To: design
Subject: kick-off, manual juice press

Our kitchenware customers want a countertop press for people who make a few glasses of fresh juice a day and don't want a motor. It must take half citrus fruit up to 85 mm across, and also pomegranate pieces, grapes and melon. Peel and pips stay behind. We plan 30,000 a year.

What it has to do:
- 100 N of hand force at the handle must put at least 300 N on the fruit. Strong users push 200 N, and nothing may stay bent. The other hand is free to hold the press down.
- One half fruit pressed in under 10 seconds, 20 pressings a day for five years.
- It stays open by itself, so that both hands are free for loading.
- It collects at least 600 ml before it must be emptied.
- Everything that holds fruit or juice comes off for washing without tools.

Where it lives:
- On a worktop under wall cupboards 600 mm above it, clear in every position.
- Put away closed in a space 400 mm deep, 200 mm wide and 300 mm high.
- No more than 2.2 kg, because it is lifted out daily.
- Wet, with acid juice, peel oil and detergent. Food-contact parts must suit Regulation (EC) 1935/2004.

Money: about 50 euros in the shop, which leaves 14 euros for the packed product at our door.

We are a general housewares maker. In house we have plastics moulding, turning and milling, power presses, tube and wire bending, welding, polishing and a paint line. Regular suppliers cover die casting, glass, rubber, wood, extrusions, springs, plating and standard hardware.

Please come back with a layout, the sizes that matter, and a plain list of what is met and what is not.

## Design

The fruit sets the first sizes. A half orange 85 mm across is about 43 mm high and spreads as it flattens, so I take a cup of 98 mm bore, 60 mm deep to the ledge where the plate lands. With the rim standing 3.2 mm above the deck, the plate travels 63 mm inside the cup. The load case is 200 N straight down at the handle.

**Getting a flat plate into a round cup**

A screw is out on time: 63 mm at a 4 mm lead is 16 turns each way. A rack and pinion is a real rival. A 20 mm pinion radius with a 77 mm crank gives the same force as a long lever, in half a turn. But it lifts the plate only straight up, so it needs some 60 mm more travel before fruit can go in over the rim, and the toothed pair and guided ram cost money. A lever hinged at the rear throws the plate out of the way and needs only two pivots.

A plate fixed rigidly to that lever fails. Over 43 mm of fruit the lever still stands 39 degrees above its closed place, and the plate would be tilted as much. So the plate hangs on a link that swivels under the lever, and the cup's wall guides its edge, with 1.5 mm of radial clearance. The link leans early in the stroke, by about 12 degrees over that fruit, and comes upright as the plate lands.

The cup fixes the short arm. Its 111 mm rim has to clear the hinge bracket, which puts the cup's axis 83 mm from the rear face and the link pin 72.5 mm from the hinge. With the hand at 280 mm the ratio is 280/72.5 = 3.86, so 100 N gives 386 N and 200 N gives 772 N.

Could the lever be longer? The storage space would allow about 385 mm from hinge to tip. That raises the ratio to 4.6, but moves the hand 50 mm further forward, and the press tips that much more readily. I stay at 334 mm.

When the lever opens, a cross pin in the link's heel meets an arm inside the lever once the link has turned 41 degrees against it. From there the link travels with the lever and the plate swings out. The lever comes to rest on a rivet head in the bracket, 27 degrees past upright. For emptying, the plate flips up until the cross pin snaps behind a spring catch, and the cup lifts straight out below it.

**A force that closes in the deck**

At 200 N the fruit pushes the cup down with 772 N and the hinge pulls up with 572 N. Both act on the deck, so deck and rear wall are one bent sheet with no joint beside the hinge. Beside the cup's opening only 14.5 mm of deck is left each side. Flat, those strips have a section modulus of 19 mm³ together; with 9 mm flanges folded down it is about 79. Two posts carry the front. A second wall there would hide the bowl and its level from the user. Between wall flange and post there are 131.5 mm for a 124 mm bowl, which leaves sideways once it is pushed back 6 mm to pass the post.

The base runs on under the hand. If it ended just in front of the posts, about 12 N at the grip would tip the press when nobody holds it. Its front feet stand 130 mm ahead of the posts, where a push straight down doesn't tip it. I estimate that 200 N square to the raised lever, over 43 mm of fruit, still takes a hold of 160 N at the rear of the deck or 340 N over the posts. The latter puts 500 N on the front feet, and 500 N × 130 mm = 65 N m in the base at the posts. With side flanges 8 mm deep its section modulus would be 77 mm³, and it would bend. At 18 mm it is about 370 mm³, which makes 176 MPa against a yield of 235, and the front gives about 0.6 mm. The feet are 18 mm high to clear these flanges; the short flanges stay at 8 mm to save weight.

Stainless throughout would suit the kitchen, but 14 euros decides against it. Base, frame, bracket and lever are 2 and 2.5 mm mild steel, powder-coated. Stainless 304 goes where juice runs or coating would wear: cup, plate, link and handle tube. At 30,000 a year dies pay for themselves, so the sheet pieces are stampings. That asks for one thickness per piece, inside radii of a thickness, reliefs where folds meet, and bush seats drilled in line after folding.

The lever is a channel 27 mm wide and 32 mm deep, open below. Its largest moment is at the link pin: 200 × 207.5 mm = 41.5 N m, over about 930 mm³, or 45 MPa. The seat's screw holes weaken it more: 37.6 N m over about 740 mm³ is 51 MPa. The handle is a 20 × 1 mm tube. At the lever's front wall it sees 200 × 132 mm = 26.4 N m over 270 mm³, or 98 MPa against a yield of 205. Inside the channel an acetal moulding holds the tube's end and also forms the link's stop, the catch and the screw bosses, which would otherwise be several small metal pieces.

The posts are a hollow 20 mm aluminium extrusion, sawn, and drilled and tapped M5 in its 9 mm core at both ends. Solid bar would add 120 g, and plain tube would need four threaded inserts. The grip is moulded NBR, which stands peel oil better than natural rubber.

**What goes in the sink**

The cup is drawn from 1 mm sheet, with 121 holes of 2.5 mm in its floor and none in its wall, so nothing sprays sideways. The floor's middle is dished 3.5 mm to carry the pressure. The plate is dished 2.5 mm to follow it and screws into the link by hand on an M6 stud. The bowl could be glass, but 3 mm glass weighs about four times as much as 2 mm polypropylene, and mass is tight. It is moulded, with a tab at the rim to pull it by.

I buy the pivot rivets, flanged plastic bushes, blind rivets, screws, spring pin, weld stud, weld nut and feet. The bushes are there for the five years of use: at the link each passes 386 N into a 2 mm leg, which is 28 MPa on its 7 mm body.

Assembly starts with the frame. The bracket is riveted to it, its stop rivet set, the bushes pressed in, and the posts screwed on from above. The frame goes on the base, is riveted and screwed from below, and gets its feet; the cup drops in. Separately, the seat is screwed into the lever, then the tube is pushed in and riveted, and the grip goes on. The link, with nut, cross pin and bushes fitted, is riveted into the lever and the plate screwed to it. The lever is riveted to the bracket, and the bowl slides in last.

**Verdicts**

- Force on the fruit: met when the push stays square to the lever, 386 N or more from 100 N. The margin is thinnest at the start: over half fruit, a little over 300 N when pushed straight down, before friction at the cup's wall. So 300 N isn't shown there and has to be measured. In a fuller cup such a push starts below 300 N, a miss: the linkage must change, or the buyer be asked whether a square push may count.
- Fruit of 85 mm: met, 98 mm bore. Other fruit, and peel and pips kept back by 2.5 mm holes: to be tested.
- Nothing bent at 200 N: to be tested. The tube and the lever's channel have margin. I estimate that the cup's rolled rim, if it were soft, would begin to yield at about 640 N of the 772. Drawing hardens it, but a push square to the raised lever can give over 900 N, so the first cups must be proved at that. Before then the hardened rim has to be worked out; if it falls short, the cup needs thicker sheet or a narrower rim.
- Ten seconds, and five years of use: to be tested.
- Stays open: to be tested. I estimate that the lever's weight holds it with 0.16 N m.
- 600 ml: met, about 730 ml to the brim.
- Washing without tools: met for cup, plate and bowl. The link stays on the lever and is wiped.
- Under 600 mm: met, 540 mm with the lever upright. Open, the grip reaches about 150 mm behind the base.
- Storage space: met, 346 × 134 × 262 mm, or 162 mm wide with the bowl's tab to the side.
- Mass: missed, 2.51 kg. The base's reach under the hand takes about 300 g of it, and its deeper side flanges 90 g. The 310 g too much must be saved in the sheet pieces, by thinner sheet or by openings whose strength has to be worked out, or put to the buyer. The model doesn't have that saving.
- Food contact, and resistance to juice, peel oil and detergent: to be tested.
- 14 euros: not costed, which must be done before dies are ordered. Coated mild steel, stampings, one moulding for several jobs and bought hardware serve it.

Some weak spots remain. Pushed square to the lever over 43 mm of fruit, the press still tips at about 20 N if nobody holds it. So the other hand must hold it down, best at the rear of the deck. The open stop is not made for pushing: I estimate that the bracket's feet start to yield at about 40 N on the open grip. That stays open until they are stiffened, by thicker sheet or ribs. With no fruit the plate closes on the ledge, where the outer ring of holes lies, and leaves 1 mm only over the middle. The plate has no seal, so juice that rises past it returns through eight drain holes. A brimful cup makes the plate graze the mouth as it enters, so the cup needs a fill mark, which isn't in the model yet.

design.py (build123d, millimetres) builds the pieces and their assembly, and ends with product, the parts list, where each made piece names the folder of its shop programs. Its other words: bodies: what moves as one, the first standing still; joins: how the copies of a body hold; joints: a tree, each at 0 in the pose drawn; after: joints that move first; holds_by: the pair that keeps a setting, or hand, or load; stops: copies that meet at the end of a range; followers: pushed along until they touch; order: each copy with the way it comes from, and how far; show: about six seconds of the product at work; set: formed after fitting; comes_out: pulls right out; pushed: stays until it is moved on; limbs: a latch, tab or flap that bends as part of its piece; yearly: how many are made in a year; spec: the ratings, loads, sizes and flows of such a product; turn: leaves its place by turning.

FILE: design.py
"""Manual lever juice press: x runs from the hinge toward the grip."""
from math import acos, asin, atan2, cos, degrees, hypot, radians, sin, tan

from build123d import *


# Sheet; every fold has an inside radius of one thickness
SHEET, BRACKET_T = 2, 2.5

# Base and frame
FOOT_D, FOOT_H, FOOT_INSET = 20, 18, 14.5
BASE_L, BASE_W, BASE_H, BASE_X = 297, 134, 18, -2  # reaches forward under the hand, so that a push straight down doesn't tip the press
BASE_END_H = 8  # the short flanges
BASE_Z = FOOT_H + SHEET
DECK_L, DECK_W, FRAME_H, FLANGE, WALL_FLANGE = 158.5, 130, 155, 9, 8
LIP_W = 100  # the deck's front flange
DECK_Z = BASE_Z + FRAME_H
SEAM, CORNER_R = 0.4, 1.5  # gap where two flanges meet; radius of a flange's free corner
SOLE_L, SOLE_W, SOLE_RIVETS = 19, 68, [(11, y) for y in (-25, 0, 25)]  # the wall's foot flange
POST_D, POST_L = 20, FRAME_H - SHEET
POST_WALL, POST_CORE_D = 1.5, 9  # a hollow extrusion, whose core takes the screws
POSTS, POST_CHAMFER = [(149.5, y) for y in (-52, 52)], 1  # set in, clear of the deck's folds
POST_THREAD, POST_TAP_L, POST_SCREW_L, SCREW_HOLE = 5, 13, 12, 5.5  # ISO 7380 M5
POST_DRILL_D, POST_DRILL_L = 4.2, 16

# Cup and press plate
CUP_X, CUP_D = 83, 100
CUP_T, CUP_DEPTH, CUP_R = 1, 60, 5  # depth from the deck to the ledge on which the plate lands
RIM_D, RIM_H, RIM_R = 111, 3.2, 2  # rolled down, so that its edge stands on the deck
DECK_HOLE = CUP_D + 1
SUMP_D, SUMP_DEPTH, SUMP_SLOPE = 30, 3.5, 23  # the floor is dished, to bear the pressure
JUICE_D = 2.5
JUICE_RINGS = [(0, 1), *((6.2 * k, 6 * k) for k in range(1, 6)), (41, 30)]  # radius and count
PLATE_D, PLATE_H, PLATE_R = 95, 8, 4
PLATE_DISH = SUMP_DEPTH - 1  # follows the cup's floor
DRAIN_D, DRAIN_RING = 3, (36, 8)  # juice that rises past the plate runs back
STUD_D, STUD_L, STUD_FLANGE = 6, 10, 7.5  # ISO 13918 PT M6; the plate unscrews by hand for washing
NUT_AF, NUT_H, NUT_HOLE = 11, 5, 8  # DIN 929 M6

# Hinge bracket
HINGE_X, HINGE_H = 11, 30.5
BRACKET_L, BRACKET_W, BRACKET_TOP, BRACKET_BACK, BRACKET_SPAN = 22, 20, 43, 36, 76
BRACKET_RIVETS = [(13.5, y) for y in (-31, -20.5, 20.5, 31)]
STOP_Z, STOP_H = 22, 1.5  # a black rivet in the back stops the lever soon after its balance point, this high on its dome

# Lever, measured from the hinge
LEVER_L, LEVER_W, LEVER_H, LEVER_TAIL, LINK_ARM = 148, 27, 32, 9.5, 72.5
NOSE_Z, NOSE_R = -18, 6  # the front wall's lower edge
LUG_Z = -11.5  # the wall's shoulders are tack-welded to lugs of the cheeks; the beads are left off
EYE_D, EYE_AT = 5, (48, -9)  # open hole through both cheeks
WEB_Z = LEVER_H / 2 - SHEET
SEAT_SCREWS = [(92, -8), (92, 8)]
TUBE_D, TUBE_Z = 20, -2.5
TUBE_X, TUBE_WALL, TUBE_L, TUBE_RIVET_X = 101, 1, 229, 110
TUBE_HOLE, TUBE_HOLE_Z = 20.5, TUBE_Z + 0.2  # raised, so that the tube bears on its lower edge
GRIP_D, GRIP_L, GRIP_END, GRIP_COLLAR, GRIP_CAP = 30, 108, 4, 8, 6
GRIP_BORE, GRIP_MOUTH, GRIP_LEAD = 19, 21, 3  # stretched over the tube
GRIP_X = TUBE_X + TUBE_L + GRIP_END - GRIP_L
PAD_COLUMNS, PAD_ROWS, PAD_GAP = 8, 6, 0.4
PAD_H, PAD_TAPER = 0.8, 30  # hexagons low and sloped enough to strip from the mould

# Tube seat, measured from the hinge: a socket, two bosses, and an arm between the link's legs that stops and catches its cross pin
SEAT_W, ARM_W, SEAT_WALL, SEAT_DRAFT = 22.8, 14, 2, 0.7
SEAT_TOP = WEB_Z - 0.1  # room for the powder coat
ARM_X, ARM_Z = 51, 4.5  # the arm's rear end and underside
CATCH = [(ARM_X + 0.3, -11.3, 10), (62.6, -14.5, 0.9), (63.2, -12.6, 0.9), (54.2, -9.5, 8), (54.2, ARM_Z, 1)]  # a spring finger
SOCKET_D, SOCKET_BORE, SOCKET_X, SOCKET_L = 24.6, TUBE_D + 0.2, TUBE_X - 0.5, 18
SOCKET_RIBS, SPOT_D, SPOT_Z = (103, 115), 9, -14  # the rivet's head sits on a spot face
SEAT_SCREW_D, SEAT_SCREW_L, SEAT_SCREW_HOLE, BOSS_R, BOSS_HOLE = 4, 10, 4.5, 4, 3.1

# Link, measured from its pin
LINK_B, LINK_W = 22, 20
LINK_L, LINK_TOP = 98 + PLATE_DISH, 9
HEEL_X, HEEL_Z, HEEL_R, HEEL_PIN = 12.5, -9.5, 4.5, 3  # its cross pin meets the seat's arm and holds the plate at its angle of entry
RIB_L, RIB_W, RIB_H, RIB_TOP = 62, 3.5, 2, -23

# Pivots and rivets
PIN_D, PIN_BORE, PIN_ROLL = 5, 3.5, 7.5  # semi-tubular rivet, rolled over on the near side
PIN_HEAD, PIN_HEAD_H, PIN_HOLE = 9, 1.5, 5.3  # room for the powder coat
BUSH_BORE, BUSH_D, BUSH_L, BUSH_FLANGE, BUSH_T = 5.06, 7, 5, 11, 1  # as pressed in
RIVET_D, RIVET_HOLE = 4, 4.3  # 4.15 once coated
TUBE_RIVET_HOLE = 4.1

# Bowl, smoke-tinted
BOWL_H, BOWL_WALL, BOWL_RIM_D = 88, 2, 124
BOWL_BELLY_D, BOWL_BELLY_H, BOWL_R = 120, 41, 120
BOWL_WAIST_D, BOWL_WAIST_H, BOWL_FOOT_D = 96, 15, 101
BOWL_FLOOR = 12
TAB_TIP, TAB_ROOT, TAB_R = (95, 27), (42, 44), 12
RIDGE_R, RIDGE_W, RIDGE_H, RIDGE_ARC = 66, 1.6, 1.5, 44

# Angles
TILT = 7.6  # the lever at rest; its plate, which lies on the cup's ledge, is drawn 0.1 above it
OPEN = 180 - degrees(asin((HINGE_X + STOP_H) / WEB_Z)) - TILT  # thrown back, its web on the stop rivet
SWING = degrees(asin((ARM_Z - HEEL_PIN / 2) / hypot(HEEL_X, HEEL_Z)) - atan2(HEEL_Z, HEEL_X)) - TILT  # the link on its cross pin
BOSS_X, BOSS_Z = SEAT_SCREWS[0][0] - LINK_ARM, -SEAT_SCREWS[0][1]
FLIP = degrees(acos((LINK_B / 2 + BOSS_R) / hypot(BOSS_X, BOSS_Z)) - atan2(BOSS_Z, BOSS_X)) + TILT  # flipped up against the lower boss, where the catch holds it clear of the cup

# Flat outlines, as corners (u, v) or (u, v, radius), each from one fold round to the other
BRACKET_CHEEK = [(2 * BRACKET_T, BRACKET_BACK), (2 * BRACKET_T, BRACKET_TOP, 5), (BRACKET_L, BRACKET_TOP, 11), (BRACKET_L, 2 * BRACKET_T)]
LEVER_CHEEK = [(0, WEB_Z - SHEET), (-LEVER_TAIL, 6, 8), (-LEVER_TAIL, -8, 10), (0, -LEVER_H / 2, 12), (LEVER_L + 1, -LEVER_H / 2, 1), (LEVER_L + 1, LUG_Z, 1),
               (LEVER_L - SHEET - SEAM, LUG_Z), (LEVER_L - SHEET - SEAM, WEB_Z - SHEET)]
LEVER_NOSE = [(LEVER_W / 2, WEB_Z - SHEET, 1), (LEVER_W / 2, LUG_Z), (LEVER_W / 2 - SHEET - SEAM, LUG_Z), (LEVER_W / 2 - SHEET - SEAM, NOSE_Z, NOSE_R)]
LINK_LEG = [(-LINK_B / 2, 2 * SHEET - LINK_L), (-LINK_B / 2, HEEL_Z - HEEL_R, 2), (-HEEL_X - HEEL_R, HEEL_Z - HEEL_R, HEEL_R - 1), (-HEEL_X - HEEL_R, HEEL_Z + HEEL_R, HEEL_R),
            (-8, LINK_TOP, 8), (LINK_B / 2, LINK_TOP, 9), (LINK_B / 2, 2 * SHEET - LINK_L)]

LOW = (Align.CENTER, Align.CENTER, Align.MIN)
HIGH = (Align.CENTER, Align.CENTER, Align.MAX)


def outline(corners):
    """A face through corners, rounded where a corner has a radius."""
    with BuildSketch() as face:
        with BuildLine():
            FilletPolyline([c[:2] for c in corners], radius=[c[2] if len(c) > 2 else 0 for c in corners], close=True)
        make_face()
    return face.sketch


def folded(points, t):
    """The section of a sheet t thick, along its middle line."""
    with BuildSketch() as face:
        with BuildLine():
            FilletPolyline(points, radius=1.5 * t)
        trace(line_width=t)
    return face.sketch.clean()


def make_base():
    edge = 2 * SHEET
    with BuildPart() as base:
        Box(BASE_L, BASE_W, BASE_H, align=HIGH)
        fillet(base.edges().group_by(Axis.Z)[-1], edge)
        with Locations((0, 0, -SHEET)):
            room = Box(BASE_L - edge, BASE_W - edge, BASE_H, align=HIGH, mode=Mode.PRIVATE)
        add(room.fillet(SHEET, room.edges().group_by(Axis.Z)[-1]), mode=Mode.SUBTRACT)
        with GridLocations(BASE_L, BASE_W, 2, 2):  # corner reliefs
            Box(2 * edge, 2 * edge, 2 * edge, mode=Mode.SUBTRACT)
        with GridLocations(BASE_L, BASE_W - edge - SEAM, 2, 2):  # the long flanges cover the short ones
            Box(2 * edge, SEAM, BASE_H, align=HIGH, mode=Mode.SUBTRACT)
        with Locations((-BASE_L / 2, 0, -BASE_END_H), (BASE_L / 2, 0, -BASE_END_H)):  # the short flanges are shallower
            Box(2 * edge, BASE_W - edge, BASE_H, align=HIGH, mode=Mode.SUBTRACT)
        fillet(base.edges().filter_by(Axis.Y).group_by(Axis.Z)[0].group_by(SortBy.LENGTH)[0], CORNER_R)
        with Locations((-BASE_X - BASE_L / 2, 0)):
            with Locations(POSTS):
                Hole(SCREW_HOLE / 2)
            with Locations(SOLE_RIVETS):
                Hole(RIVET_HOLE / 2)
    return base.part


def make_frame():
    mid, edge, side = SHEET / 2, 2 * SHEET, DECK_W / 2
    with BuildPart() as frame:
        with BuildSketch(Plane.XZ):  # foot flange, wall and deck
            add(folded([(FLANGE, mid), (mid, mid), (mid, FRAME_H - mid), (DECK_L, FRAME_H - mid)], SHEET))
        extrude(amount=side - edge, both=True)
        with BuildSketch():  # tongue for the base rivets
            add(outline([(FLANGE, -SOLE_W / 2), (SOLE_L, -SOLE_W / 2, 4), (SOLE_L, SOLE_W / 2, 4), (FLANGE, SOLE_W / 2)]))
        extrude(amount=SHEET)
        with BuildSketch(Plane.XZ):  # front flange
            add(folded([(CUP_X, FRAME_H - mid), (DECK_L + edge - mid, FRAME_H - mid), (DECK_L + edge - mid, FRAME_H - FLANGE)], SHEET))
        extrude(amount=LIP_W / 2, both=True)
        with BuildSketch(Plane.YZ.offset(edge)):  # the deck's side flanges
            add(folded([(mid - side, FRAME_H - FLANGE), (mid - side, FRAME_H - mid), (side - mid, FRAME_H - mid), (side - mid, FRAME_H - FLANGE)], SHEET))
        extrude(amount=DECK_L - edge)
        fillet(frame.edges().filter_by_position(Axis.X, DECK_L - SEAM, DECK_L + edge).group_by(Axis.Z)[0].group_by(SortBy.LENGTH)[0], CORNER_R)
        with BuildSketch(Plane.XY.offset(edge)):  # the wall's side flanges
            add(folded([(WALL_FLANGE, mid - side), (mid, mid - side), (mid, side - mid), (WALL_FLANGE, side - mid)], SHEET))
        extrude(amount=FRAME_H - 2 * edge)
        with Locations([(edge, y, SEAM) for y in (mid - side, side - mid)]):  # they reach down to the base
            Box(WALL_FLANGE - edge, SHEET, edge, align=(Align.MIN, Align.CENTER, Align.MIN))
        with BuildSketch(Plane.XZ):  # mitres
            Polygon((edge, FRAME_H - edge + SEAM), (edge - SEAM, FRAME_H - edge), (FLANGE, FRAME_H - FLANGE - SEAM), (FLANGE + SEAM, FRAME_H - FLANGE), align=None)
        extrude(amount=side, both=True, mode=Mode.SUBTRACT)
        with BuildSketch(Plane.XY.offset(FRAME_H)):
            with Locations((CUP_X, 0)):
                Circle(DECK_HOLE / 2)
            with Locations(POSTS):
                Circle(SCREW_HOLE / 2)
            with Locations(BRACKET_RIVETS):
                Circle(RIVET_HOLE / 2)
        extrude(amount=-SHEET, mode=Mode.SUBTRACT)
        with Locations(SOLE_RIVETS):
            Hole(RIVET_HOLE / 2, SHEET)
    return frame.part


def make_post():
    thread, drill = POST_THREAD / 2, POST_DRILL_D / 2
    with BuildPart() as post:
        Cylinder(POST_D / 2, POST_L, align=LOW)
        chamfer(post.edges().filter_by(GeomType.CIRCLE), POST_CHAMFER)
        with BuildSketch():  # three hollows between core, ribs and wall
            Circle(POST_D / 2 - POST_WALL)
            Circle(POST_CORE_D / 2, mode=Mode.SUBTRACT)
            with PolarLocations(POST_D / 4, 3):
                Rectangle(POST_D / 2, POST_WALL, mode=Mode.SUBTRACT)
        extrude(amount=POST_L, mode=Mode.SUBTRACT)
        with BuildSketch(Plane.XZ):  # a blind tapped hole at each end
            Polygon((0, 0), (thread, 0), (thread, POST_TAP_L), (drill, POST_TAP_L), (drill, POST_DRILL_L), (0, POST_DRILL_L + 0.6 * drill), align=None)
            mirror(about=Plane.XZ.offset(-POST_L / 2))
        revolve(mode=Mode.SUBTRACT)
    return post.part


def make_bracket():
    mid, edge, side = BRACKET_T / 2, 2 * BRACKET_T, BRACKET_W / 2
    with BuildPart() as bracket:
        with BuildSketch(Plane.XZ.offset(side - BRACKET_T)):  # cheek
            add(outline([(edge, edge), *BRACKET_CHEEK]))
        extrude(amount=BRACKET_T)
        with BuildSketch(Plane.YZ.offset(edge)):  # foot
            add(folded([(mid - side, HINGE_H), (mid - side, mid), (-BRACKET_SPAN / 2, mid)], BRACKET_T))
        extrude(amount=BRACKET_L - edge)
        fillet(bracket.edges().filter_by(Axis.Z).group_by(Axis.Y)[0], BRACKET_T)
        mirror(about=Plane.XZ)
        with BuildSketch(Plane.XY.offset(edge)):  # back
            add(folded([(HINGE_X, mid - side), (mid, mid - side), (mid, side - mid), (HINGE_X, side - mid)], BRACKET_T))
        extrude(amount=BRACKET_BACK - edge)
        with Locations((mid, 0, SEAM)):
            Box(BRACKET_T, BRACKET_W - 2 * edge, edge, align=LOW)
        with Locations(Plane.XZ * Pos(HINGE_X, HINGE_H)):
            Hole(BUSH_D / 2)
        with Locations(*BRACKET_RIVETS, Plane.YZ * Pos(0, STOP_Z)):
            Hole(RIVET_HOLE / 2)
    return bracket.part


def make_lever():
    mid, edge, side, top = SHEET / 2, 2 * SHEET, LEVER_W / 2, LEVER_H / 2
    with BuildPart() as lever:
        with BuildSketch(Plane.XZ.offset(side - SHEET)):  # cheek
            add(outline(LEVER_CHEEK))
        extrude(amount=SHEET)
        mirror(about=Plane.XZ)
        with BuildSketch(Plane.YZ):  # web
            add(folded([(mid - side, 0), (mid - side, top - mid), (side - mid, top - mid), (side - mid, 0)], SHEET))
        extrude(amount=LEVER_L - edge)
        with BuildSketch(Plane.XZ):  # the web folds down into the front wall
            add(folded([(LINK_ARM, top - mid), (LEVER_L - mid, top - mid), (LEVER_L - mid, 0)], SHEET))
        extrude(amount=side - edge, both=True)
        with BuildSketch(Plane.YZ.offset(LEVER_L)):
            add(outline([*LEVER_NOSE[::-1], *((-y, z, *r) for y, z, *r in LEVER_NOSE)]))
        extrude(amount=-SHEET)
        with Locations(Plane.YZ.offset(LEVER_L) * Pos(0, TUBE_HOLE_Z)):
            Hole(TUBE_HOLE / 2, SHEET)
        with BuildSketch(Plane.XZ):
            with Locations((0, 0), (LINK_ARM, 0)):
                Circle(PIN_HOLE / 2)
            with Locations(EYE_AT):
                Circle(EYE_D / 2)
            with Locations(SEAT_SCREWS):
                Circle(SEAT_SCREW_HOLE / 2)
        extrude(amount=side, both=True, mode=Mode.SUBTRACT)
    return lever.part


def socket_bore():
    """The room for the tube, along z from the socket's floor."""
    return Solid.make_cone(SOCKET_BORE / 2, SOCKET_BORE / 2 + SOCKET_L * tan(radians(SEAT_DRAFT)), SOCKET_L)


def make_seat():
    mouth, floor, roof = SOCKET_X + SOCKET_L, SOCKET_X - SEAT_WALL, SEAT_TOP - SEAT_WALL
    (boss_x, boss_z), neck = SEAT_SCREWS[1], BOSS_R - 1
    with BuildPart() as seat:
        with BuildSketch(Plane.XY.offset(TUBE_Z)):  # socket
            add(outline([(floor - 0.5, 0), (mouth, 0), (mouth, SOCKET_D / 2), (floor, SOCKET_D / 2, SEAT_WALL)]))
        revolve(axis=Axis((0, 0, TUBE_Z), (1, 0, 0)))
        Box(2 * LEVER_L, SEAT_W, 2 * LEVER_H, mode=Mode.INTERSECT)
        with BuildSketch(Plane.XZ):  # catch, arm, and ribs from the socket up to the lever's web
            add(outline([(ARM_X, SEAT_TOP, 1), *CATCH, (boss_x, ARM_Z), (boss_x + neck, boss_z), (boss_x + neck, roof), (mouth - 1, roof), (mouth - 1, SEAT_TOP)]))
            add(outline([(CATCH[-1][0], ARM_Z + SEAT_WALL, 1), (boss_x - neck, ARM_Z + SEAT_WALL), (boss_x - neck, roof), (CATCH[-1][0], roof, 1)]), mode=Mode.SUBTRACT)
            with Locations([(x, ARM_Z) for x in SOCKET_RIBS]):
                Rectangle(SEAT_WALL, roof - ARM_Z, align=LOW[1:])
        extrude(amount=ARM_W / 2, both=True, taper=SEAT_DRAFT)
        with BuildSketch(Plane.XZ):  # middle web
            Polygon((ARM_X + 1, roof + 1), (ARM_X + 1, ARM_Z + 1), (boss_x - 2, ARM_Z + 1), (boss_x - 2, -boss_z - 2), (SOCKET_RIBS[1], -boss_z - 2), (SOCKET_RIBS[1], roof + 1), align=None)
        extrude(amount=SEAT_WALL / 2, both=True)
        for radius, taper, mode in ((BOSS_R, SEAT_DRAFT, Mode.ADD), (BOSS_HOLE / 2, -SEAT_DRAFT, Mode.SUBTRACT)):  # screw bosses
            with BuildSketch(Plane.XZ):
                with Locations(SEAT_SCREWS):
                    Circle(radius)
            extrude(amount=SEAT_W / 2, both=True, taper=taper, mode=mode)
        with BuildSketch(Plane.XZ):  # cored out over the upper boss
            with Locations((boss_x, SEAT_TOP + 0.5)):
                Circle(SEAT_WALL)
        extrude(amount=ARM_W, both=True, taper=-SEAT_DRAFT, mode=Mode.SUBTRACT)
        with Locations(Plane.YZ.offset(SOCKET_X) * Pos(0, TUBE_Z)):
            add(socket_bore(), mode=Mode.SUBTRACT)
        with Locations(Pos(TUBE_RIVET_X, 0, SPOT_Z - 1) * Rot(X=180)):
            CounterBoreHole(TUBE_RIVET_HOLE / 2, SPOT_D / 2, 1, RIVET_D)
    return seat.part


def make_tube():
    with BuildPart() as tube:
        with BuildSketch():
            Circle(TUBE_D / 2)
            Circle(TUBE_D / 2 - TUBE_WALL, mode=Mode.SUBTRACT)
        extrude(amount=TUBE_L)
        with Locations(Plane.YZ.offset(TUBE_D / 2) * Pos(0, TUBE_RIVET_X - TUBE_X)):
            Hole(TUBE_RIVET_HOLE / 2, RIVET_D)
    return tube.part


def make_grip():
    r, root = GRIP_D / 2, GRIP_D / 2 - PAD_H
    pitch = (GRIP_L - GRIP_COLLAR - GRIP_CAP) / PAD_COLUMNS
    long, wide = 2 * pitch / 3 - PAD_GAP / 2, root * sin(radians(180 / PAD_ROWS)) - PAD_GAP / 2
    with BuildPart() as pad:
        with BuildSketch(Plane.YZ.offset(root * cos(radians(180 / PAD_ROWS)))):
            Polygon((0, long), (-wide, long / 2), (-wide, -long / 2), (0, -long), (wide, -long / 2), (wide, long / 2), align=None)
        extrude(amount=4 * PAD_H, taper=PAD_TAPER)
        Cylinder(r, GRIP_L, mode=Mode.INTERSECT)
    with BuildPart() as grip:
        with BuildSketch(Plane.XZ):
            add(outline([(GRIP_BORE / 2, GRIP_LEAD), (GRIP_MOUTH / 2, 0), (r, 0, 1.5), (r, GRIP_COLLAR - 3), (root, GRIP_COLLAR - 2), (root, GRIP_L - GRIP_CAP + 1), (r, GRIP_L - GRIP_CAP + 2), (r, GRIP_L, 3),
                         (0, GRIP_L), (0, GRIP_L - GRIP_END), (GRIP_BORE / 2, GRIP_L - GRIP_END)]))
        revolve()
        with Locations([Pos(Z=GRIP_COLLAR + (k + 0.5) * pitch) * Rot(Z=(n + k % 2 / 2) * 360 / PAD_ROWS) for k in range(PAD_COLUMNS) for n in range(PAD_ROWS)]):
            add(pad.part)
    return grip.part


def make_link():
    mid, side, rib_z = SHEET / 2, LINK_W / 2, RIB_TOP - RIB_L / 2
    with BuildPart() as link:
        with BuildSketch(Plane.XZ.offset(side - SHEET)):  # leg
            add(outline(LINK_LEG))
        extrude(amount=SHEET)
        for face, mode in ((side - SHEET, Mode.ADD), (side, Mode.SUBTRACT)):  # rib, pressed in from outside
            with BuildSketch(Plane.XZ.offset(face)):
                with Locations((0, rib_z)):
                    SlotOverall(RIB_L + 2 * RIB_H, RIB_W + 2 * RIB_H, rotation=90)
            extrude(amount=-RIB_H, taper=45, mode=mode)
        mirror(about=Plane.XZ)
        with BuildSketch(Plane.YZ):  # sole, which lies on the plate
            add(folded([(mid - side, 3 * SHEET - LINK_L), (mid - side, mid - LINK_L), (side - mid, mid - LINK_L), (side - mid, 3 * SHEET - LINK_L)], SHEET))
        extrude(amount=LINK_B / 2, both=True)
        with Locations(Plane.XZ):
            Hole(BUSH_D / 2)
            with Locations((-HEEL_X, HEEL_Z)):
                Hole(HEEL_PIN / 2)
        with Locations((0, 0, SHEET - LINK_L)):
            Hole(NUT_HOLE / 2, SHEET)
    return link.part

def plate_skin(t):
    """Corners of the plate's face that lies t above its food side, from the axis to the lip's edge; z = 0 is the land that meets the cup's ledge."""
    lip, flat = PLATE_D / 2 - t, SUMP_D / 2 - t * (hypot(SUMP_SLOPE, PLATE_DISH) - SUMP_SLOPE) / PLATE_DISH
    return [(0, t - PLATE_DISH), (flat, t - PLATE_DISH, 20 - t), (flat + SUMP_SLOPE, t, 10 + t), (lip, t, PLATE_R + SHEET - t), (lip, PLATE_H)]


def make_plate():
    with BuildPart() as plate:
        with BuildSketch(Plane.XZ):
            add(outline(plate_skin(0) + plate_skin(SHEET)[::-1]))
        revolve()
        with PolarLocations(*DRAIN_RING):
            Hole(DRAIN_D / 2)
    return plate.part


def cup_skin(t):
    """Corners of the cup's face that lies t under its food side, from the axis to the rim's edge; z = 0 is the deck."""
    wall, floor, crown, edge, bead = CUP_D / 2 - CUP_T + t, -CUP_DEPTH - t, RIM_H - t, RIM_D / 2 - t, RIM_R + CUP_T - t
    sump = SUMP_D / 2 + t * (hypot(SUMP_SLOPE, SUMP_DEPTH) - SUMP_SLOPE) / SUMP_DEPTH
    return [(0, floor - SUMP_DEPTH), (sump, floor - SUMP_DEPTH, 20 + t), (sump + SUMP_SLOPE, floor, 10 - t), (wall, floor, CUP_R - CUP_T + t), (wall, crown, bead), (edge, crown, bead), (edge, 0)]


def make_cup():
    with BuildPart() as cup:
        with BuildSketch(Plane.XZ):
            add(outline(cup_skin(0) + cup_skin(CUP_T)[::-1]))
        revolve()
        with BuildSketch():
            for radius, count in JUICE_RINGS:
                with PolarLocations(radius, count):
                    Circle(JUICE_D / 2)
        extrude(amount=-2 * CUP_DEPTH, mode=Mode.SUBTRACT)
    return cup.part

def make_bowl():
    top, belly, waist, foot, rim_z = BOWL_RIM_D / 2, BOWL_BELLY_D / 2, BOWL_WAIST_D / 2, BOWL_FOOT_D / 2, BOWL_H - BOWL_WALL
    with BuildPart() as bowl:
        with BuildSketch(Plane.XZ):  # under the floor, round the foot ring, up to the rim and down the inside
            add(outline([(0, BOWL_FLOOR), (waist - BOWL_WALL, BOWL_FLOOR, 1), (foot - BOWL_WALL - 0.2, 0), (foot, 0, 0.5), (foot, 2.5, 3), (waist, BOWL_WAIST_H, 8),
                         (belly, BOWL_BELLY_H, BOWL_R), (top, BOWL_H), (top - BOWL_WALL, BOWL_H, 0.8),
                         (belly - BOWL_WALL, BOWL_BELLY_H + 0.4, BOWL_R - BOWL_WALL), (waist - BOWL_WALL - 0.6, BOWL_FLOOR + BOWL_WALL, 3), (0, BOWL_FLOOR + BOWL_WALL)]))
        revolve()
        with BuildSketch(Plane.XY.offset(rim_z)):  # tab
            add(outline([(TAB_ROOT[0], -TAB_ROOT[1]), (TAB_TIP[0], -TAB_TIP[1], TAB_R), (*TAB_TIP, TAB_R), TAB_ROOT]))
            Circle(top - BOWL_WALL / 2, mode=Mode.SUBTRACT)
        extrude(amount=BOWL_WALL)
        with BuildSketch(Plane.XY.offset(BOWL_H)):  # thumb ridge
            SlotArc(CenterArc((0, 0), RIDGE_R, -RIDGE_ARC / 2, RIDGE_ARC, mode=Mode.PRIVATE), RIDGE_W)
        extrude(amount=RIDGE_H)
        fillet(bowl.edges(Select.LAST).filter_by(Plane.XY), 0.6)
    return bowl.part


def make_pin():
    """Semi-tubular rivet as set."""
    bore, roll, head = PIN_BORE / 2, PIN_ROLL / 2, PIN_HEAD / 2
    with BuildPart() as pin:
        with BuildSketch(Plane.XZ):
            add(outline([(0, PIN_HEAD_H), (head / 3, PIN_HEAD_H, 8), (head, 0.4), (head, 0), (PIN_D / 2, 0), (PIN_D / 2, -LEVER_W), (roll, -LEVER_W), (roll, -LEVER_W - 1, 0.8),
                         (bore, -LEVER_W - 1, 1), (bore, 0.2 - LEVER_W), (0, 1 - LEVER_W)]))
        revolve()
    return pin.part


def make_bush():
    with BuildPart() as bush:
        Cylinder(BUSH_D / 2, BUSH_L - BUSH_T, align=HIGH)
        chamfer(bush.edges().sort_by(Axis.Z)[0], 0.4)
        Cylinder(BUSH_FLANGE / 2, BUSH_T, align=LOW)
        Hole(BUSH_BORE / 2)
    return bush.part


def make_cross_pin():
    """Spring pin as fitted."""
    # Its slit is left off
    with BuildPart() as pin:
        Cylinder(HEEL_PIN / 2, LINK_W)
        chamfer(pin.edges().filter_by(GeomType.CIRCLE), 0.3)
        Hole(0.3 * HEEL_PIN)
    return pin.part


def make_stud():
    with BuildPart() as stud:
        Cylinder(STUD_FLANGE / 2, 1, align=LOW)
        Cylinder(STUD_D / 2, STUD_L, align=LOW)
        chamfer(stud.edges().sort_by(Axis.Z)[-1], 0.6)
    return stud.part


def make_nut():
    with BuildPart() as nut:
        with BuildSketch():
            RegularPolygon(NUT_AF / 2, 6, major_radius=False)
        extrude(amount=NUT_H)
        Cylinder(NUT_HOLE / 2 - 0.1, 0.5, align=HIGH)  # pilot
        Hole(STUD_D / 2)
    return nut.part


def make_screw(d, length):
    """Button head to ISO 7380, size 4 or 5."""
    head, high, key = 1.9 * d, 0.55 * d, {4: 2.5, 5: 3}[d]
    with BuildPart() as screw:
        with BuildSketch(Plane.XZ):
            with BuildLine():
                Polyline((0.4 * d, high), (0, high), (0, -length), (0.38 * d, -length), (d / 2, 0.12 * d - length), (d / 2, 0), (head / 2, 0), (head / 2, 0.15 * high))
                RadiusArc((head / 2, 0.15 * high), (0.4 * d, high), -1.1 * d)
            make_face()
        revolve()
        with BuildSketch(Plane.XY.offset(high)):
            RegularPolygon(key / 2, 6, major_radius=False)
        extrude(amount=-0.7 * high, mode=Mode.SUBTRACT)
    return screw.part


def make_rivet(d, grip):
    """Dome-head blind rivet as set."""
    # Sleeve and mandrel stub are one solid
    with BuildPart() as rivet:
        with BuildSketch(Plane.XZ):
            with BuildLine():
                Polyline((0.3 * d, 0.42 * d), (0.3 * d, 0.12 * d), (0, 0.12 * d), (0, -grip - 1.4 * d), (0.46 * d, -grip - 1.3 * d), (0.54 * d, -grip - d), (0.72 * d, -grip - 0.3 * d),
                         (0.72 * d, -grip), (d / 2, -grip), (d / 2, 0), (1.05 * d, 0), (1.05 * d, 0.15 * d))
                RadiusArc((1.05 * d, 0.15 * d), (0.3 * d, 0.42 * d), -2 * d)
            make_face()
        revolve()
    return rivet.part


def make_foot():
    with BuildPart() as foot:
        Cone(0.42 * FOOT_D, FOOT_D / 2, FOOT_H, align=HIGH)
    return foot.part


ON_DECK = Pos(Z=DECK_Z)
HINGE = (HINGE_X, 0, DECK_Z + HINGE_H)
ON_LEVER = Pos(HINGE) * Rot(Y=-TILT)
LINK_PIN = tuple((ON_LEVER * Pos(X=LINK_ARM)).position)
NEAR, FAR = Rot(X=90), Rot(X=-90)

if __name__ == "__main__":
    post, pin, bush, foot = make_post(), make_pin(), make_bush(), make_foot()
    post_screw, seat_screw = make_screw(POST_THREAD, POST_SCREW_L), make_screw(SEAT_SCREW_D, SEAT_SCREW_L)
    base_rivet, bracket_rivet = make_rivet(RIVET_D, 2 * SHEET), make_rivet(RIVET_D, SHEET + BRACKET_T)
    tube_grip = TUBE_Z - SPOT_Z - TUBE_D / 2 + TUBE_WALL + 0.5  # the bulb meets the tube's curved bore
    middle, on_sole = Pos(X=BASE_X + BASE_L / 2), Pos(LINK_PIN) * Pos(Z=-LINK_L)
    assembly = Compound(children=[
        middle * Pos(Z=BASE_Z) * make_base(),  # Base-1
        *[middle * Pos(Z=FOOT_H) * at * foot for at in GridLocations(BASE_L - 2 * FOOT_INSET, BASE_W - 2 * FOOT_INSET, 2, 2)],  # Foot
        Pos(Z=BASE_Z) * make_frame(),  # Frame-1
        *[Pos(x, y, FOOT_H) * Rot(X=180) * base_rivet for x, y in SOLE_RIVETS],  # Base rivet
        *[Pos(x, y, BASE_Z) * post for x, y in POSTS],  # Post
        *[Pos(x, y) * end * post_screw for end in (ON_DECK, Pos(Z=FOOT_H) * Rot(X=180)) for x, y in POSTS],  # Post screw
        ON_DECK * make_bracket(),  # Bracket-1
        *[ON_DECK * Pos(x, y, BRACKET_T) * bracket_rivet for x, y in BRACKET_RIVETS],  # Bracket rivet
        ON_DECK * Pos(Z=STOP_Z) * Rot(Y=-90) * make_rivet(RIVET_D, BRACKET_T),  # Stop rivet-1
        ON_DECK * Pos(X=CUP_X) * make_cup(),  # Cup-1
        Pos(CUP_X, 0, BASE_Z) * make_bowl(),  # Bowl-1
        ON_LEVER * make_lever(),  # Lever-1
        ON_LEVER * make_seat(),  # Tube seat-1
        *[ON_LEVER * Pos(x, 0, z) * side * Pos(Z=LEVER_W / 2) * seat_screw for side in (NEAR, FAR) for x, z in SEAT_SCREWS],  # Seat screw
        ON_LEVER * Pos(TUBE_X, 0, TUBE_Z) * Rot(Y=90) * make_tube(),  # Handle tube-1
        ON_LEVER * Pos(TUBE_RIVET_X, 0, SPOT_Z) * Rot(X=180) * make_rivet(RIVET_D, tube_grip),  # Tube rivet-1
        ON_LEVER * Pos(GRIP_X, 0, TUBE_Z) * Rot(Y=90) * make_grip(),  # Grip-1
        Pos(LINK_PIN) * make_link(),  # Link-1
        Pos(LINK_PIN) * Pos(-HEEL_X, 0, HEEL_Z) * NEAR * make_cross_pin(),  # Cross pin-1
        on_sole * Pos(Z=SHEET) * make_nut(),  # Link nut-1
        on_sole * Pos(Z=PLATE_DISH - SHEET) * make_plate(),  # Press plate-1
        on_sole * make_stud(),  # Plate stud-1
        *[Pos(at) * FAR * Pos(Z=LEVER_W / 2) * pin for at in (HINGE, LINK_PIN)],  # Pivot rivet
        *[Pos(at) * side * Pos(Z=width / 2) * bush for at, width in ((HINGE, BRACKET_W), (LINK_PIN, LINK_W)) for side in (NEAR, FAR)],  # Pivot bush
    ])


def copies(name, *numbers):
    return [f"{name}-{n}" for n in numbers]


UP, DOWN, FROM_NEAR, FROM_FAR = [0, 0, 1], [0, 0, -1], [0, -1, 0], [0, 1, 0]
ALONG = Vector(cos(radians(TILT)), 0, sin(radians(TILT)))
BELOW = ALONG.rotate(Axis.Y, 90)
HAND = 200  # newtons at the grip while pressing, the other hand holding the deck down
CUP_LIFT = CUP_DEPTH + 10
CATCH_ROOT = ((ARM_X + CATCH[-1][0]) / 2, 0, ARM_Z - 1)
BLACK_RIVET = {"bought": "stainless blind rivet 4 x 8, dome, grip 2.5 to 4.5", "set": True, "material": "stainless steel 304", "finish": "blackened steel", "grams": 1.3}
GRIP_AT = tuple((ON_LEVER * Pos(GRIP_X + GRIP_L / 2, 0, TUBE_Z)).position)

product = {
    "name": "Manual lever juice press",
    "yearly": 30000,
    "pieces": {
        "Base": {"folder": "base", "material": "mild steel S235", "finish": "black paint"},
        "Frame": {"folder": "frame", "material": "mild steel S235", "finish": "black paint"},
        "Post": {"folder": "post", "material": "aluminium 6063-T6", "finish": "black paint"},
        "Bracket": {"folder": "bracket", "material": "mild steel S235", "finish": "black paint"},
        "Lever": {"folder": "lever", "material": "mild steel S235", "finish": "black paint"},
        "Tube seat": {"folder": "seat", "material": "acetal (POM)", "finish": "black plastic"},
        "Handle tube": {"folder": "tube", "material": "stainless steel 304", "finish": "polished stainless steel"},
        "Grip": {"folder": "grip", "material": "rubber NBR", "finish": "black rubber"},
        "Link": {"folder": "link", "material": "stainless steel 304", "finish": "polished stainless steel"},
        "Press plate": {"folder": "plate", "material": "stainless steel 304", "finish": "polished stainless steel"},
        "Cup": {"folder": "cup", "material": "stainless steel 304", "finish": "polished stainless steel"},
        "Bowl": {"folder": "bowl", "material": "PP", "finish": "#403c36 plastic"},  # smoke-tinted and translucent
        "Pivot rivet": {"bought": "stainless semi-tubular rivet 5 x 30, oval head, grips 27", "set": True, "material": "stainless steel 304", "finish": "stainless steel", "grams": 5},
        "Pivot bush": {"bought": "flanged plain bush 5 x 7 x 5, flange 11, plastic", "material": "filled pa6 with solid lubricant", "finish": "dark grey plastic", "grams": 0.22},
        "Cross pin": {"bought": "stainless slotted spring pin ISO 8752 3 x 20", "material": "stainless spring steel 301", "finish": "stainless steel", "grams": 0.7},
        "Plate stud": {"bought": "stainless weld stud M6 x 10, ISO 13918 PT", "material": "stainless steel 304", "finish": "stainless steel", "grams": 2,
                       "threads": [{"male": True, "d": STUD_D, "pitch": 1, "from": [0, 0, 1], "to": [0, 0, STUD_L]}]},
        "Link nut": {"bought": "stainless hexagon weld nut M6, DIN 929", "material": "stainless steel 304", "finish": "stainless steel", "grams": 3,
                     "threads": [{"male": False, "d": STUD_D, "pitch": 1, "from": [0, 0, -0.5], "to": [0, 0, NUT_H]}]},
        "Seat screw": {"bought": "thread-forming screw for plastics 4 x 10, button head", "material": "stainless steel 304", "finish": "blackened steel", "grams": 1.2,
                       "threads": [{"male": True, "d": SEAT_SCREW_D, "pitch": -1.8, "from": [0, 0, 0], "to": [0, 0, -SEAT_SCREW_L]}]},
        "Post screw": {"bought": "ISO7380 M5x12", "material": "stainless steel 304", "finish": "blackened steel"},
        "Base rivet": BLACK_RIVET,
        "Stop rivet": BLACK_RIVET,
        "Tube rivet": BLACK_RIVET,
        "Bracket rivet": {"bought": "stainless blind rivet 4 x 10, dome, grip 4.5 to 6.5", "set": True, "material": "stainless steel 304", "finish": "stainless steel", "grams": 1.5},
        "Foot": {"bought": "FOOT 20x18", "finish": "black rubber"},
    },
    "bodies": {
        # The bowl stands loose: it is turned out from between the posts, and in use its tab points to the side, where it slides straight out
        "frame": ["Base-1", "Frame-1", "Bracket-1", "Bowl-1"],
        "cup": ["Cup-1"],
        "lever": ["Lever-1", "Tube seat-1", "Handle tube-1", "Tube rivet-1", "Grip-1", *copies("Seat screw", 1, 2, 3, 4), *copies("Pivot rivet", 1, 2)],
        "plunger": ["Link-1", "Cross pin-1", "Link nut-1", "Press plate-1", "Plate stud-1", *copies("Pivot bush", 3, 4)],
    },
    "joins": [
        ["Link nut-1", "Link-1", "weld"],  # projection weld
        ["Plate stud-1", "Press plate-1", "weld"],  # capacitor discharge, which leaves the food side unmarked
        ["Cross pin-1", "Link-1", "press"],
        ["Grip-1", "Handle tube-1", "press"],
        ["Bowl-1", "Base-1", "rests"],
        *[[bush, "Bracket-1", "press"] for bush in copies("Pivot bush", 1, 2)],
        *[[bush, "Link-1", "press"] for bush in copies("Pivot bush", 3, 4)],
        *[[pin, "Lever-1", "stake"] for pin in copies("Pivot rivet", 1, 2)],  # rolled tight on the cheek, so that only the bushes turn
        *[[foot, "Base-1", "glue"] for foot in copies("Foot", 1, 2, 3, 4)],
    ],
    "joints": [
        {"name": "lever", "type": "hinge", "on": "frame", "moves": "lever", "at": HINGE, "axis": [0, -1, 0], "range": [0, OPEN], "holds_by": "hand"},
        # The link hangs by its weight against the cup's wall or on its cross pin, and only its flip is made by hand
        {"name": "swivel", "type": "hinge", "on": "lever", "moves": "plunger", "at": LINK_PIN, "axis": [0, 1, 0], "range": [-FLIP, SWING], "holds_by": "hand"},
        {"name": "cup", "type": "slide", "on": "frame", "moves": "cup", "at": [CUP_X, 0, DECK_Z], "axis": UP, "range": [0, CUP_LIFT], "comes_out": True, "holds_by": "hand", "after": {"lever": OPEN, "swivel": -FLIP}},
    ],
    "limbs": [{"name": "catch", "of": "Tube seat-1", "box": [[ARM_X - 1, -ARM_W, -LEVER_H / 2], [LINK_ARM, ARM_W, CATCH_ROOT[2]]],
               "at": tuple((ON_LEVER * Pos(CATCH_ROOT)).position), "axis": [0, 1, 0], "range": [0, 7]}],
    "followers": [
        {"joint": "swivel", "between": ["Press plate-1", "Cup-1"], "pushed": True},  # the cup's wall guides the plate, and its weight brings it back
        {"joint": "catch", "between": ["catch", "Cross pin-1"], "toward": -1},
    ],
    "stops": [
        {"joint": "lever", "at": 0, "between": ["Press plate-1", "Cup-1"]},
        {"joint": "lever", "at": OPEN, "between": ["Lever-1", "Stop rivet-1"]},
        {"joint": "swivel", "at": SWING, "between": ["Cross pin-1", "Tube seat-1"]},
        {"joint": "swivel", "at": -FLIP, "between": ["Link-1", "Tube seat-1"]},
        {"joint": "cup", "at": 0, "between": ["Cup-1", "Frame-1"]},
    ],
    "order": [
        {"put": ["Base-1"]},
        {"group": "frame", "steps": [
            {"put": ["Frame-1"]},
            {"put": ["Bracket-1"], "from": UP, "travel": 20},
            {"put": copies("Bracket rivet", 1, 2, 3, 4), "from": UP, "travel": 20},
            {"put": ["Stop rivet-1"], "from": [-1, 0, 0], "travel": 20},
            {"put": ["Pivot bush-1"], "from": FROM_NEAR, "travel": 10},
            {"put": ["Pivot bush-2"], "from": FROM_FAR, "travel": 10},
            {"put": copies("Post", 1, 2), "from": DOWN, "travel": FRAME_H},
            {"put": copies("Post screw", 1, 2), "from": UP, "travel": 20},
        ]},
        {"put": ["@frame"], "from": UP, "travel": 20},
        {"put": copies("Base rivet", 1, 2, 3), "from": DOWN, "travel": 20},
        {"put": copies("Post screw", 3, 4), "from": DOWN, "travel": 20},
        {"put": copies("Foot", 1, 2, 3, 4), "from": DOWN, "travel": 20},
        {"put": ["Cup-1"], "from": UP, "travel": CUP_LIFT},
        {"group": "plate", "steps": [{"put": ["Press plate-1"]}, {"put": ["Plate stud-1"], "from": UP, "travel": 20}]},
        {"group": "link", "steps": [
            {"put": ["Link-1"]},
            {"put": ["Link nut-1"], "path": [[0, 0, 3], [30, 0, 0]]},
            {"put": ["Cross pin-1"], "from": FROM_NEAR, "travel": 25},
            {"put": ["Pivot bush-3"], "from": FROM_NEAR, "travel": 10},
            {"put": ["Pivot bush-4"], "from": FROM_FAR, "travel": 10},
        ]},
        {"group": "arm", "steps": [
            {"put": ["Lever-1"]},
            {"put": ["Tube seat-1"], "from": BELOW, "travel": 40},
            {"put": copies("Seat screw", 1, 2), "from": FROM_NEAR, "travel": 20},
            {"put": copies("Seat screw", 3, 4), "from": FROM_FAR, "travel": 20},
            {"put": ["Handle tube-1"], "from": ALONG, "travel": 60},
            {"put": ["Tube rivet-1"], "from": BELOW, "travel": 20},
            {"put": ["Grip-1"], "from": ALONG, "travel": GRIP_L},
            {"put": ["@link"], "turn": {"at": LINK_PIN, "axis": [0, 1, 0], "angle": -10}, "path": [[4.05, 0, 0.7], [7, 0, -40]]},  # its cross pin passes in front of the catch
            {"put": ["Pivot rivet-2"], "from": FROM_FAR, "travel": 35},
            {"put": ["@plate"], "from": DOWN, "travel": 20},
        ]},
        {"put": ["@arm"], "from": UP, "travel": 110},
        {"put": ["Pivot rivet-1"], "from": FROM_FAR, "travel": 35},
        {"put": ["Bowl-1"], "turn": {"at": [127, -36, 0], "axis": UP, "angle": 62}, "path": [[-12, -120, 0]]},  # in from the side, its tab swung between the posts
    ],
    "show": [
        {"move": {"lever": 55}, "seconds": 0.8},
        {"move": {"lever": OPEN, "swivel": SWING}, "seconds": 0.8},
        {"move": {"swivel": -FLIP}, "seconds": 0.6},  # parked, and the cup is emptied
        {"move": {"cup": CUP_LIFT}, "seconds": 0.7},
        {"move": {"cup": 0}, "seconds": 0.7},
        {"move": {"swivel": SWING}, "seconds": 0.5},
        {"move": {"lever": 30}, "seconds": 1},
        {"move": {"lever": 0, "swivel": 0}, "seconds": 1.5},  # the pressing stroke
    ],
    "spec": {
        "size": [346, 134, 262],
        "grams": 2510,
        "use": "kitchen, wet",
        "loads": [{"joint": "lever", "newtons": HAND}, {"on": "Grip-1", "newtons": HAND, "way": DOWN, "at": GRIP_AT},
                  {"on": "Cup-1", "newtons": HAND * (GRIP_X + GRIP_L / 2) / LINK_ARM, "way": DOWN}],
        "flows": [{"of": "fruit juice", "bar": 1, "in": [CUP_X, 0, DECK_Z - CUP_DEPTH - SUMP_DEPTH / 2], "out": [CUP_X, 0, BASE_Z + BOWL_H / 2], "bore": 2}],
    },
}
